**Flexible vacuum hose, ISO-K 100**

**Who and why**
- Vacuum equipment builders join a roughing pump to a foreline that never quite lines up. The hose must take up the misalignment and keep pump vibration from the tool.

**Must fit**
- ISO-K DN 100 ports at both ends: flange 130 mm across, 12 mm thick.
- Centering ring: recess 102.2 mm across, 4.5 mm deep. Its O-ring seals on the flat face.
- Claws: hook 2 mm deep into the flange's back, between 115 and 125 mm diameter. They need 15 mm free behind it, outside 110 mm diameter.
- Bolted collars: 3 mm wire ring, half sunk in the rim, centred 5 mm behind the face.
- Face to face: 1,219 mm (48 in), within 20 mm.

**Targets**
- Clear bore: at least 85 mm.
- Passes a 145 mm opening.
- Mass: under 6 kg, for one fitter.
- Bends once to 400 mm centreline radius in fitting, then 1,000 times to 600 mm.
- Shortens 10 mm by hand, under 250 N.
- Full vacuum, down to 1e-7 mbar; helium leak under 1e-8 mbar l/s.
- End pull on the ports under vacuum: at most 1,200 N.
- 0.25 bar overpressure when vented, both ends clamped.
- Bake at 120 °C; damp air, and tap-water flushing at service.

**Business**
- 400 a year.
- Factory cost: under €300.

**Our shop**
- We are a stainless vacuum-fittings maker.
- Our bellows former makes lengths of up to four bores, with flat crests, each ending on a crest.
- Our lathes cannot groove an end face.

---

**What the hose has to survive**

Three loads matter: the atmosphere outside, the fitter's bending, and a small overpressure on venting. They pull against each other. A thin wall bends easily but resists neither pressure well; a thick one is too stiff for a hand.

The ports are fixed by ISO-K, so the freedom lies between the flanges. The claws need 15 mm behind each flange, which rules out starting the corrugations there.

**Metal folds, formed rather than welded leaf by leaf**

A rubber hose with a wire helix is cheaper, but rubber outgasses and lets gas through. At 1e-7 mbar with a 120 °C bake, I want an all-metal wall.

A bellows welded from separate leaves is the softest choice. At 81 folds it needs about 160 ring welds, and €300 does not buy those. Folds formed in a tube need ring welds only at the ends of each length, so I take formed folds.

A braid holds a hose against high internal pressure. Here that pressure is 0.25 bar, and a braid does nothing against the pull of vacuum. I leave it out, with its mass and cost.

**Fold height and wall**

The roots have a 101 mm bore and the crests are 122.5 mm across. The crests stay inside the 130 mm flanges, so the flanges decide what opening the hose passes. The mean diameter is 111.75 mm, so vacuum draws the ports together with 0.101 N/mm² × π/4 × 111.75² = about 990 N. Much taller folds would use up the 1,200 N that the ports allow.

The wall is one ply of 0.4 mm 316L. A long plain tube this thin buckles inward at about 2.2E(t/D)³ = 0.03 MPa, and at this length still below the atmosphere's 0.1 MPa. The folds are therefore needed for strength as well as for bending.

I estimate the whole hose at 23.5 N/mm along its axis, so 10 mm takes 235 N. Stiffness goes with the cube of thickness: a 0.5 mm ply gives about 46 N/mm and 460 N, which fails. With both ends clamped, the hose bows sideways under internal pressure at 2πK/L = 2π × 23.5 / 931.5 = 0.16 MPa, or 1.6 bar. A low estimate of stiffness, 16 N/mm, gives 1.1 bar. A 0.3 mm ply would cut that to under 0.5 bar, less than twice the working pressure. So 0.4 mm it is. A second ply would add about 2.4 kg and break the mass limit.

The same pressure limits the number of folds. There is room for 100 between short necks, but the margin usual for expansion joints would then allow only 0.12 to 0.17 bar, against 0.25 bar when vented. The allowed pressure goes with the inverse square of the number, so 81 folds between longer necks raise it to 0.17 × (100 / 81)² = 0.26 bar. At the low stiffness it is 0.18 bar, which still falls short. The price is a hose that takes up less misalignment.

I choose 316L over 304L because damp air and tap water can pit steel, and 0.4 mm leaves little to lose.

**Bending**

At a radius R, a fold opens or closes at its mean diameter by pitch × 56 / R. At 400 mm that is 11.5 × 56 / 400 = 1.6 mm, or 14% of the pitch. I allow 20% for such a hose in fitting. The crests stay clear of each other. At 600 mm the movement is 1.1 mm.

**Three lengths from a short former**

The pitch of 11.5 mm gives 81 folds in 931.5 mm. The former stops at four bores, 404 mm, so at least three lengths are needed. I take three alike, with 27 folds and 310.5 mm each.

Each length ends on a crest, so the seams lie on crests. They are butt welded by laser, since a 0.4 mm edge leaves little margin for an arc. The weld goes right through, so no crevice opens to the vacuum.

**From a thin crest to a stout flange**

The last crest is 122.5 mm across and 0.4 mm thick. The tube behind the flange is 101.6 mm across and 1.6 mm thick. The two cannot be welded directly, so a turned ring joins them. It carries the first flank and half of the first crest, and thins to a lip of 0.8 mm, the least I would ask of turning. It is 316L, like the ply. Its band is 105 mm across, so it clears the claws, which stay outside 110 mm.

The neck is 4 in tube in 304L, with a 98.4 mm bore. It could be turned in one piece with the flange, but that would cut most of a longer bar to chips. A sawn tube suits the cost aim better. It is 132 mm long and sets the first flank 128.5 mm behind the flange's back.

Both ends of the neck are turned to spigots of 100.9 mm, for 101 mm sockets. The ends seat on the socket floors and the shoulders stay 0.3 mm clear, so the joint closes at the bore, where the weld runs. TIG welding from inside, without filler, leaves no gap on the vacuum side. The play behind the weld opens to air, so it traps no gas.

**The flange**

The standard fixes most of it. What I choose is the socket, 6 mm deep from the back, and the 1.5 mm land between it and the recess. That land is close to the spigot's 1.25 mm wall, so both edges melt alike.

At 800 flanges a year, forging dies do not pay. The flanges are turned from hollow 304L bar, with the sealing face and recess cut last in one chucking. The claw groove is milled, since our lathes cannot groove an end face.

**Bought parts and assembly**

The hose contains no bought components. Centering rings, O-rings and clamps are sold apart.

1. Clean all nine pieces.
2. Seat a neck in each flange and weld it from inside, through the flange's mouth.
3. Seat a weld ring on each neck and weld it from inside, through the ring's open end.
4. Butt the first bellows length to one ring in a split copper chill, with argon inside, and laser weld the crest. Add the other two, then the far end.
5. Check length and faces, hold both ends, pump down and test with helium.
6. Clean and cap.

**Check against the brief**

- Ports: met. Flanges are 130 by 12 mm, with the recess, claw groove and wire groove as given.
- Claw room: met, 128.5 mm to the first flank.
- Length: met as drawn, 1,219 mm; each hose is measured after welding.
- Clear bore: met, 98.4 mm at the necks.
- 145 mm opening: met, 130 mm at the flanges.
- Mass: about 4.5 kg estimated against 6; to be weighed.
- One bend to 400 mm: 14% a fold against 20%; to be tested.
- 1,000 bends to 600 mm: to be tested. The crest seams are the weak spot, and the corners of flat crests last less long than round ones.
- Hand force: 235 N estimated against 250; to be tested.
- Misalignment and pump vibration: not shown. The buyer has yet to say how far the ports are out of line, and the hose's resonances must be worked out against the pump's speeds before release.
- Vacuum and leak rate: to be tested.
- End pull: met at free length, about 990 N. Stretch adds about 23.5 N per mm, so a hose fitted more than about 9 mm stretched would miss it. The model still allows 16 mm, or about 1,370 N, so the permitted stretch must be cut to 8 mm before release. Both ports must be anchored.
- Overpressure: not yet met, and to be tested. The estimate is 1.1 to 1.6 bar before it bows, but the margin usual for expansion joints allows only 0.18 to 0.26 bar, and only with both ends clamped. That covers 0.25 bar at 23.5 N/mm, but not at 16. Before release the stiffness must be measured. If it is low, the hose needs fewer folds still, down to 69 in three lengths of 23, which the model does not have: 0.12 × (100 / 69)² = 0.25 bar, at a hand force of 160 × 81 / 69 = 188 N. At the higher stiffness 69 folds would take 235 × 81 / 69 = 276 N and fail by hand, so the number cannot be settled before the measurement.
- Bake: met by the all-steel hose; the centering rings' FKM seals set the upper limit, 150 °C against 120.
- Damp air and tap water: to be tested, above all at the welds.
- Cost: not costed. Formed folds, sawn tube, bar stock and no braid serve it.

Two habits remain. Bent beyond about 49 degrees, the hose keeps a set. It also cannot take twist, so the fitter must turn the round flanges to suit before clamping.

design.py (build123d, millimetres) builds the pieces and their assembly, and ends with product, the parts list, where each made piece names the folder of its shop programs. Its other words: bodies: what moves as one, the first standing still; joins: how the copies of a body hold; joints: a tree, each at 0 in the pose drawn; flexible: thin and springy; springs: their two ends; order: each copy with the way it comes from, and how far; show: about six seconds of the product at work; stands: false if it is held, hung or bolted down; mounted: what a wall, door or bench holds; flexes: a piece that bends as the hinge; part_of: the larger machine; yearly: how many are made in a year; spec: the ratings, loads, sizes and flows of such a product.

FILE: design.py
"""Flexible stainless vacuum hose with ISO-K 100 clamp flanges."""
from build123d import *


LENGTH = 1219
EDGE = 0.3  # broken edges
CORNER_R = 0.4  # inside corners

# Flange: ISO 1609, ISO-K DN 100
FLANGE_D = 130
FLANGE_T = 12
RECESS_D = 102.2  # takes the lip of an ISO 100 centering ring
RECESS_DEPTH = 4.5
WIRE_R = 1.5  # rim groove for the wire ring of a bolted collar
WIRE_AT = 5
CLAW_OUT_D = 125  # groove for ISO-K claw clamps
CLAW_IN_D = 115
CLAW_DEPTH = 2
SEAT_AT = 6  # sealing face to the neck's end, where the inside weld runs

# Neck: 4 in tube
NECK_D = 101.6
NECK_WALL = 1.6
BORE = NECK_D - 2 * NECK_WALL
SOCKET_D = 101  # in flange and weld ring
SPIGOT_D = SOCKET_D - 0.1  # turned on both ends, a slip fit in the sockets
SHOULDER_R = 0.1

# Bellows: ring folds in one ply; the former leaves crests and roots flat instead of round
CRESTS = 82  # more folds would leave too little margin against bowing aside when vented
PITCH = 11.5
CREST_D = 122.5
ROOT_BORE = 101
PLY = 0.4
SECTIONS = 3  # formed in like lengths of under 4 bores, and butt welded flush on the crests
FOLDS = (CRESTS - 1) // SECTIONS
SECTION_L = FOLDS * PITCH  # from the middle of one crest to the middle of another
BEND = 66  # degrees in each half of the hose, at the fitting radius of 400
STROKE = 16  # of the whole hose, each way along the axis; it would bow aside only if pushed in over 65

# Weld ring: the band on the neck; a formed section ends on a crest, so the ring carries the first flank
BAND_D = 105
BAND_W = 2
ROOT_D = 102
CREST_R = 3.25  # both radii on the air side
ROOT_R = 1
BORE_R = 1.5  # where the bore runs into the first fold
LIP_T = 0.8
RING_SOCKET_L = 2
RING_L = BAND_W + PITCH / 2
FLANK_AT = RING_L - CREST_R

# Places, from each sealing face
CREST_AT = (LENGTH - SECTIONS * SECTION_L) / 2
SEAMS_AT = [CREST_AT + n * SECTION_L for n in range(SECTIONS + 1)]
BEND_AT = CREST_AT + SECTION_L / 2
RING_AT = CREST_AT - RING_L
NECK_L = RING_AT + RING_SOCKET_L - SEAT_AT
FLANGE_SPIGOT_L = FLANGE_T - SEAT_AT + EDGE  # the neck's ends seat, not its shoulders
RING_SPIGOT_L = RING_SOCKET_L + EDGE
AXIS_Z = FLANGE_D / 2
ON_BASE = (Align.CENTER, Align.CENTER, Align.MIN)


def rims(part, *places):
    """The circular edges of a part at each (diameter, z)."""
    circles = part.edges().filter_by(GeomType.CIRCLE)
    return [e for e in circles for d, z in places if abs(2 * e.radius - d) + abs(e.arc_center.Z - z) < 0.01]


def make_flange():
    """The sealing face lies on z = 0."""
    with BuildPart() as flange:
        Cylinder(FLANGE_D / 2, FLANGE_T, align=ON_BASE)
        Cylinder(RECESS_D / 2, RECESS_DEPTH, align=ON_BASE, mode=Mode.SUBTRACT)
        with Locations((0, 0, FLANGE_T)):
            CounterBoreHole(BORE / 2, SOCKET_D / 2, FLANGE_T - SEAT_AT)
        with BuildSketch(Plane.XY.offset(FLANGE_T)):
            Circle(CLAW_OUT_D / 2)
            Circle(CLAW_IN_D / 2, mode=Mode.SUBTRACT)
        extrude(amount=-CLAW_DEPTH, mode=Mode.SUBTRACT)
        with Locations((0, 0, WIRE_AT)):
            Torus(FLANGE_D / 2, WIRE_R, mode=Mode.SUBTRACT)
        fillet(flange.faces().filter_by(GeomType.TORUS).edges().filter_by(lambda e: abs(e.radius - FLANGE_D / 2) < 0.01), EDGE)
        chamfer(flange.edges().group_by(Axis.Z)[0] + flange.edges().group_by(Axis.Z)[-1], EDGE)
        chamfer(rims(flange, (BORE, RECESS_DEPTH)), EDGE)
        fillet(rims(flange, (RECESS_D, RECESS_DEPTH), (SOCKET_D, SEAT_AT)), CORNER_R)
    return flange.part


def make_neck():
    """Keeps the first corrugation clear of the claws; its spigots centre flange and weld ring."""
    with BuildPart() as neck:
        Cylinder(SPIGOT_D / 2, NECK_L, align=ON_BASE)
        with Locations((0, 0, FLANGE_SPIGOT_L)):
            Cylinder(NECK_D / 2, NECK_L - FLANGE_SPIGOT_L - RING_SPIGOT_L, align=ON_BASE)
        Hole(BORE / 2)
        fillet(rims(neck, (SPIGOT_D, FLANGE_SPIGOT_L), (SPIGOT_D, NECK_L - RING_SPIGOT_L)), SHOULDER_R)
        chamfer(rims(neck, (SPIGOT_D, 0), (SPIGOT_D, NECK_L)), EDGE)
    return neck.part


def make_weld_ring():
    """Takes the neck in its band, and thins to a lip that meets the ply on the first crest."""
    with BuildPart() as ring:
        Cylinder(BAND_D / 2, BAND_W, align=ON_BASE)
        Cylinder(ROOT_D / 2, FLANK_AT, align=ON_BASE)
        with Locations((0, 0, FLANK_AT)):
            Cylinder(CREST_D / 2, PITCH, align=ON_BASE)
        with Locations((0, 0, FLANK_AT + LIP_T)):
            Cylinder(CREST_D / 2 - LIP_T, PITCH, align=ON_BASE, mode=Mode.SUBTRACT)
        fillet(rims(ring, (CREST_D - 2 * LIP_T, FLANK_AT + LIP_T)), CREST_R - LIP_T)
        fillet(rims(ring, (CREST_D, FLANK_AT)), CREST_R)
        split(bisect_by=Plane.XY.offset(RING_L), keep=Keep.BOTTOM)
        Hole(BORE / 2)
        Cylinder(SOCKET_D / 2, RING_SOCKET_L, align=ON_BASE, mode=Mode.SUBTRACT)
        fillet(rims(ring, (ROOT_D, BAND_W), (ROOT_D, FLANK_AT)), ROOT_R)
        fillet(rims(ring, (BAND_D, 0), (BAND_D, BAND_W)), EDGE)
        fillet(rims(ring, (BORE, FLANK_AT + LIP_T)), BORE_R)
        fillet(rims(ring, (SOCKET_D, RING_SOCKET_L)), CORNER_R)
        chamfer(rims(ring, (SOCKET_D, 0)), EDGE)
    return ring.part


def make_bellows():
    """One corrugated section, drawn as its envelope from the roots to the crests"""
    with BuildPart() as bellows:
        Cylinder(CREST_D / 2, SECTION_L, align=ON_BASE)
        Hole(ROOT_BORE / 2)
    return bellows.part


def near(x):
    return Location((x, 0, AXIS_Z), (0, 90, 0))


def far(x):
    return Location((LENGTH - x, 0, AXIS_Z), (0, -90, 0))


if __name__ == "__main__":
    flange, neck, ring, bellows = make_flange(), make_neck(), make_weld_ring(), make_bellows()
    assembly = Compound(children=[
        near(0) * flange,  # Flange-1
        near(SEAT_AT) * neck,  # Neck-1
        near(RING_AT) * ring,  # Weld ring-1
        *[near(x) * bellows for x in SEAMS_AT[:-1]],  # Bellows
        far(RING_AT) * ring,  # Weld ring-2
        far(SEAT_AT) * neck,  # Neck-2
        far(0) * flange,  # Flange-2
    ])

CHAIN = ["Weld ring-1", *[f"Bellows-{n + 1}" for n in range(SECTIONS)], "Weld ring-2"]
product = {
    "name": "Flexible vacuum bellows hose ISO-K 100 x 1219",
    "yearly": 400,
    "pieces": {
        "Flange": {"folder": "flange", "material": "stainless steel 304L", "finish": "stainless"},
        "Neck": {"folder": "neck", "material": "stainless steel 304L", "finish": "stainless"},
        "Weld ring": {"folder": "weld_ring", "material": "stainless steel 316L", "finish": "stainless"},
        "Bellows": {"folder": "bellows", "material": "stainless steel 316L", "finish": "stainless", "flexible": True},
    },
    "bodies": {
        "near end": ["Flange-1", "Neck-1", "Weld ring-1", "Bellows-1"],
        "middle": ["Bellows-2", "Bellows-3"],  # the first and last sections each span two bodies
        "far end": ["Flange-2", "Neck-2", "Weld ring-2"],
    },
    "joins": [
        # TIG without filler, all round, from the vacuum side
        ["Neck-1", "Flange-1", "weld"], ["Neck-2", "Flange-2", "weld"],
        ["Weld ring-1", "Neck-1", "weld"], ["Weld ring-2", "Neck-2", "weld"],
        # Laser welds right through the butted lips, which leave no crevice; a split copper chill centres them, with argon inside
        *[[a, b, "weld"] for a, b in zip(CHAIN, CHAIN[1:])],
    ],
    # R 600 (89 degrees) repeatedly: a fold works through 1.1
    # It springs back from about 49 degrees and keeps a set beyond; only the two ports hold a bend
    "joints": [
        {"name": "near bend", "type": "hinge", "on": "near end", "moves": "middle", "flexes": "Bellows-1",
         "at": [BEND_AT, 0, AXIS_Z], "axis": [0, 0, 1], "range": [-BEND, BEND]},
        {"name": "far bend", "type": "hinge", "on": "middle", "moves": "far end", "flexes": "Bellows-3",
         "at": [LENGTH - BEND_AT, 0, AXIS_Z], "axis": [0, 0, 1], "range": [-BEND, BEND]},
    ],
    # It also gives STROKE along its axis, at 23.5 N a mm; no joint has that travel
    "springs": [
        {"copy": "Bellows-1", "from": ["near end", [SEAMS_AT[0], 0, AXIS_Z]], "to": ["middle", [SEAMS_AT[1], 0, AXIS_Z]]},
        {"copy": "Bellows-3", "from": ["middle", [SEAMS_AT[-2], 0, AXIS_Z]], "to": ["far end", [SEAMS_AT[-1], 0, AXIS_Z]]},
    ],
    "order": [
        {"put": ["Flange-1"]},
        {"put": ["Neck-1"], "from": [1, 0, 0], "travel": 20},
        *[{"put": [copy], "from": [1, 0, 0], "travel": 20} for copy in CHAIN[:-1]],
        {"group": "far end", "steps": [
            {"put": ["Flange-2"]},
            {"put": ["Neck-2"], "from": [-1, 0, 0], "travel": 20},
            {"put": ["Weld ring-2"], "from": [-1, 0, 0], "travel": 20}]},
        {"put": ["@far end"], "from": [1, 0, 0], "travel": 20},
    ],
    "show": [{"move": {"near bend": a, "far bend": b}, "seconds": 1.5} for a, b in ((50, 50), (30, -30), (-50, -50), (0, 0))],
    "stands": False,
    # As while it is fitted; in service Flange-2 is clamped too, and both ports bear the vacuum's pull of 1000 N
    "mounted": ["Flange-1"],
    "part_of": "vacuum foreline",
    "spec": {
        "size": [LENGTH, FLANGE_D, FLANGE_D],
        "grams": 4500,
        "mates": [["Flange-1", "ISO-K100 flange", [0, 0, AXIS_Z], [-1, 0, 0]],
                  ["Flange-2", "ISO-K100 flange", [LENGTH, 0, AXIS_Z], [1, 0, 0]]],
        "vacuum": ["Flange-1", "Neck-1", *CHAIN, "Neck-2", "Flange-2"],
        "mbar": 1e-8,
        "bar": 0.25,  # overpressure, with both ends clamped; squirm begins at 1.1
        "bake_c": 150,  # the limit of the centering rings' FKM seals
        "range_c": [-20, 150],
        "flows": [{"of": "air", "bar": 0.25, "in": [2, 0, AXIS_Z], "out": [LENGTH - 2, 0, AXIS_Z], "bore": 97}],
    },
}
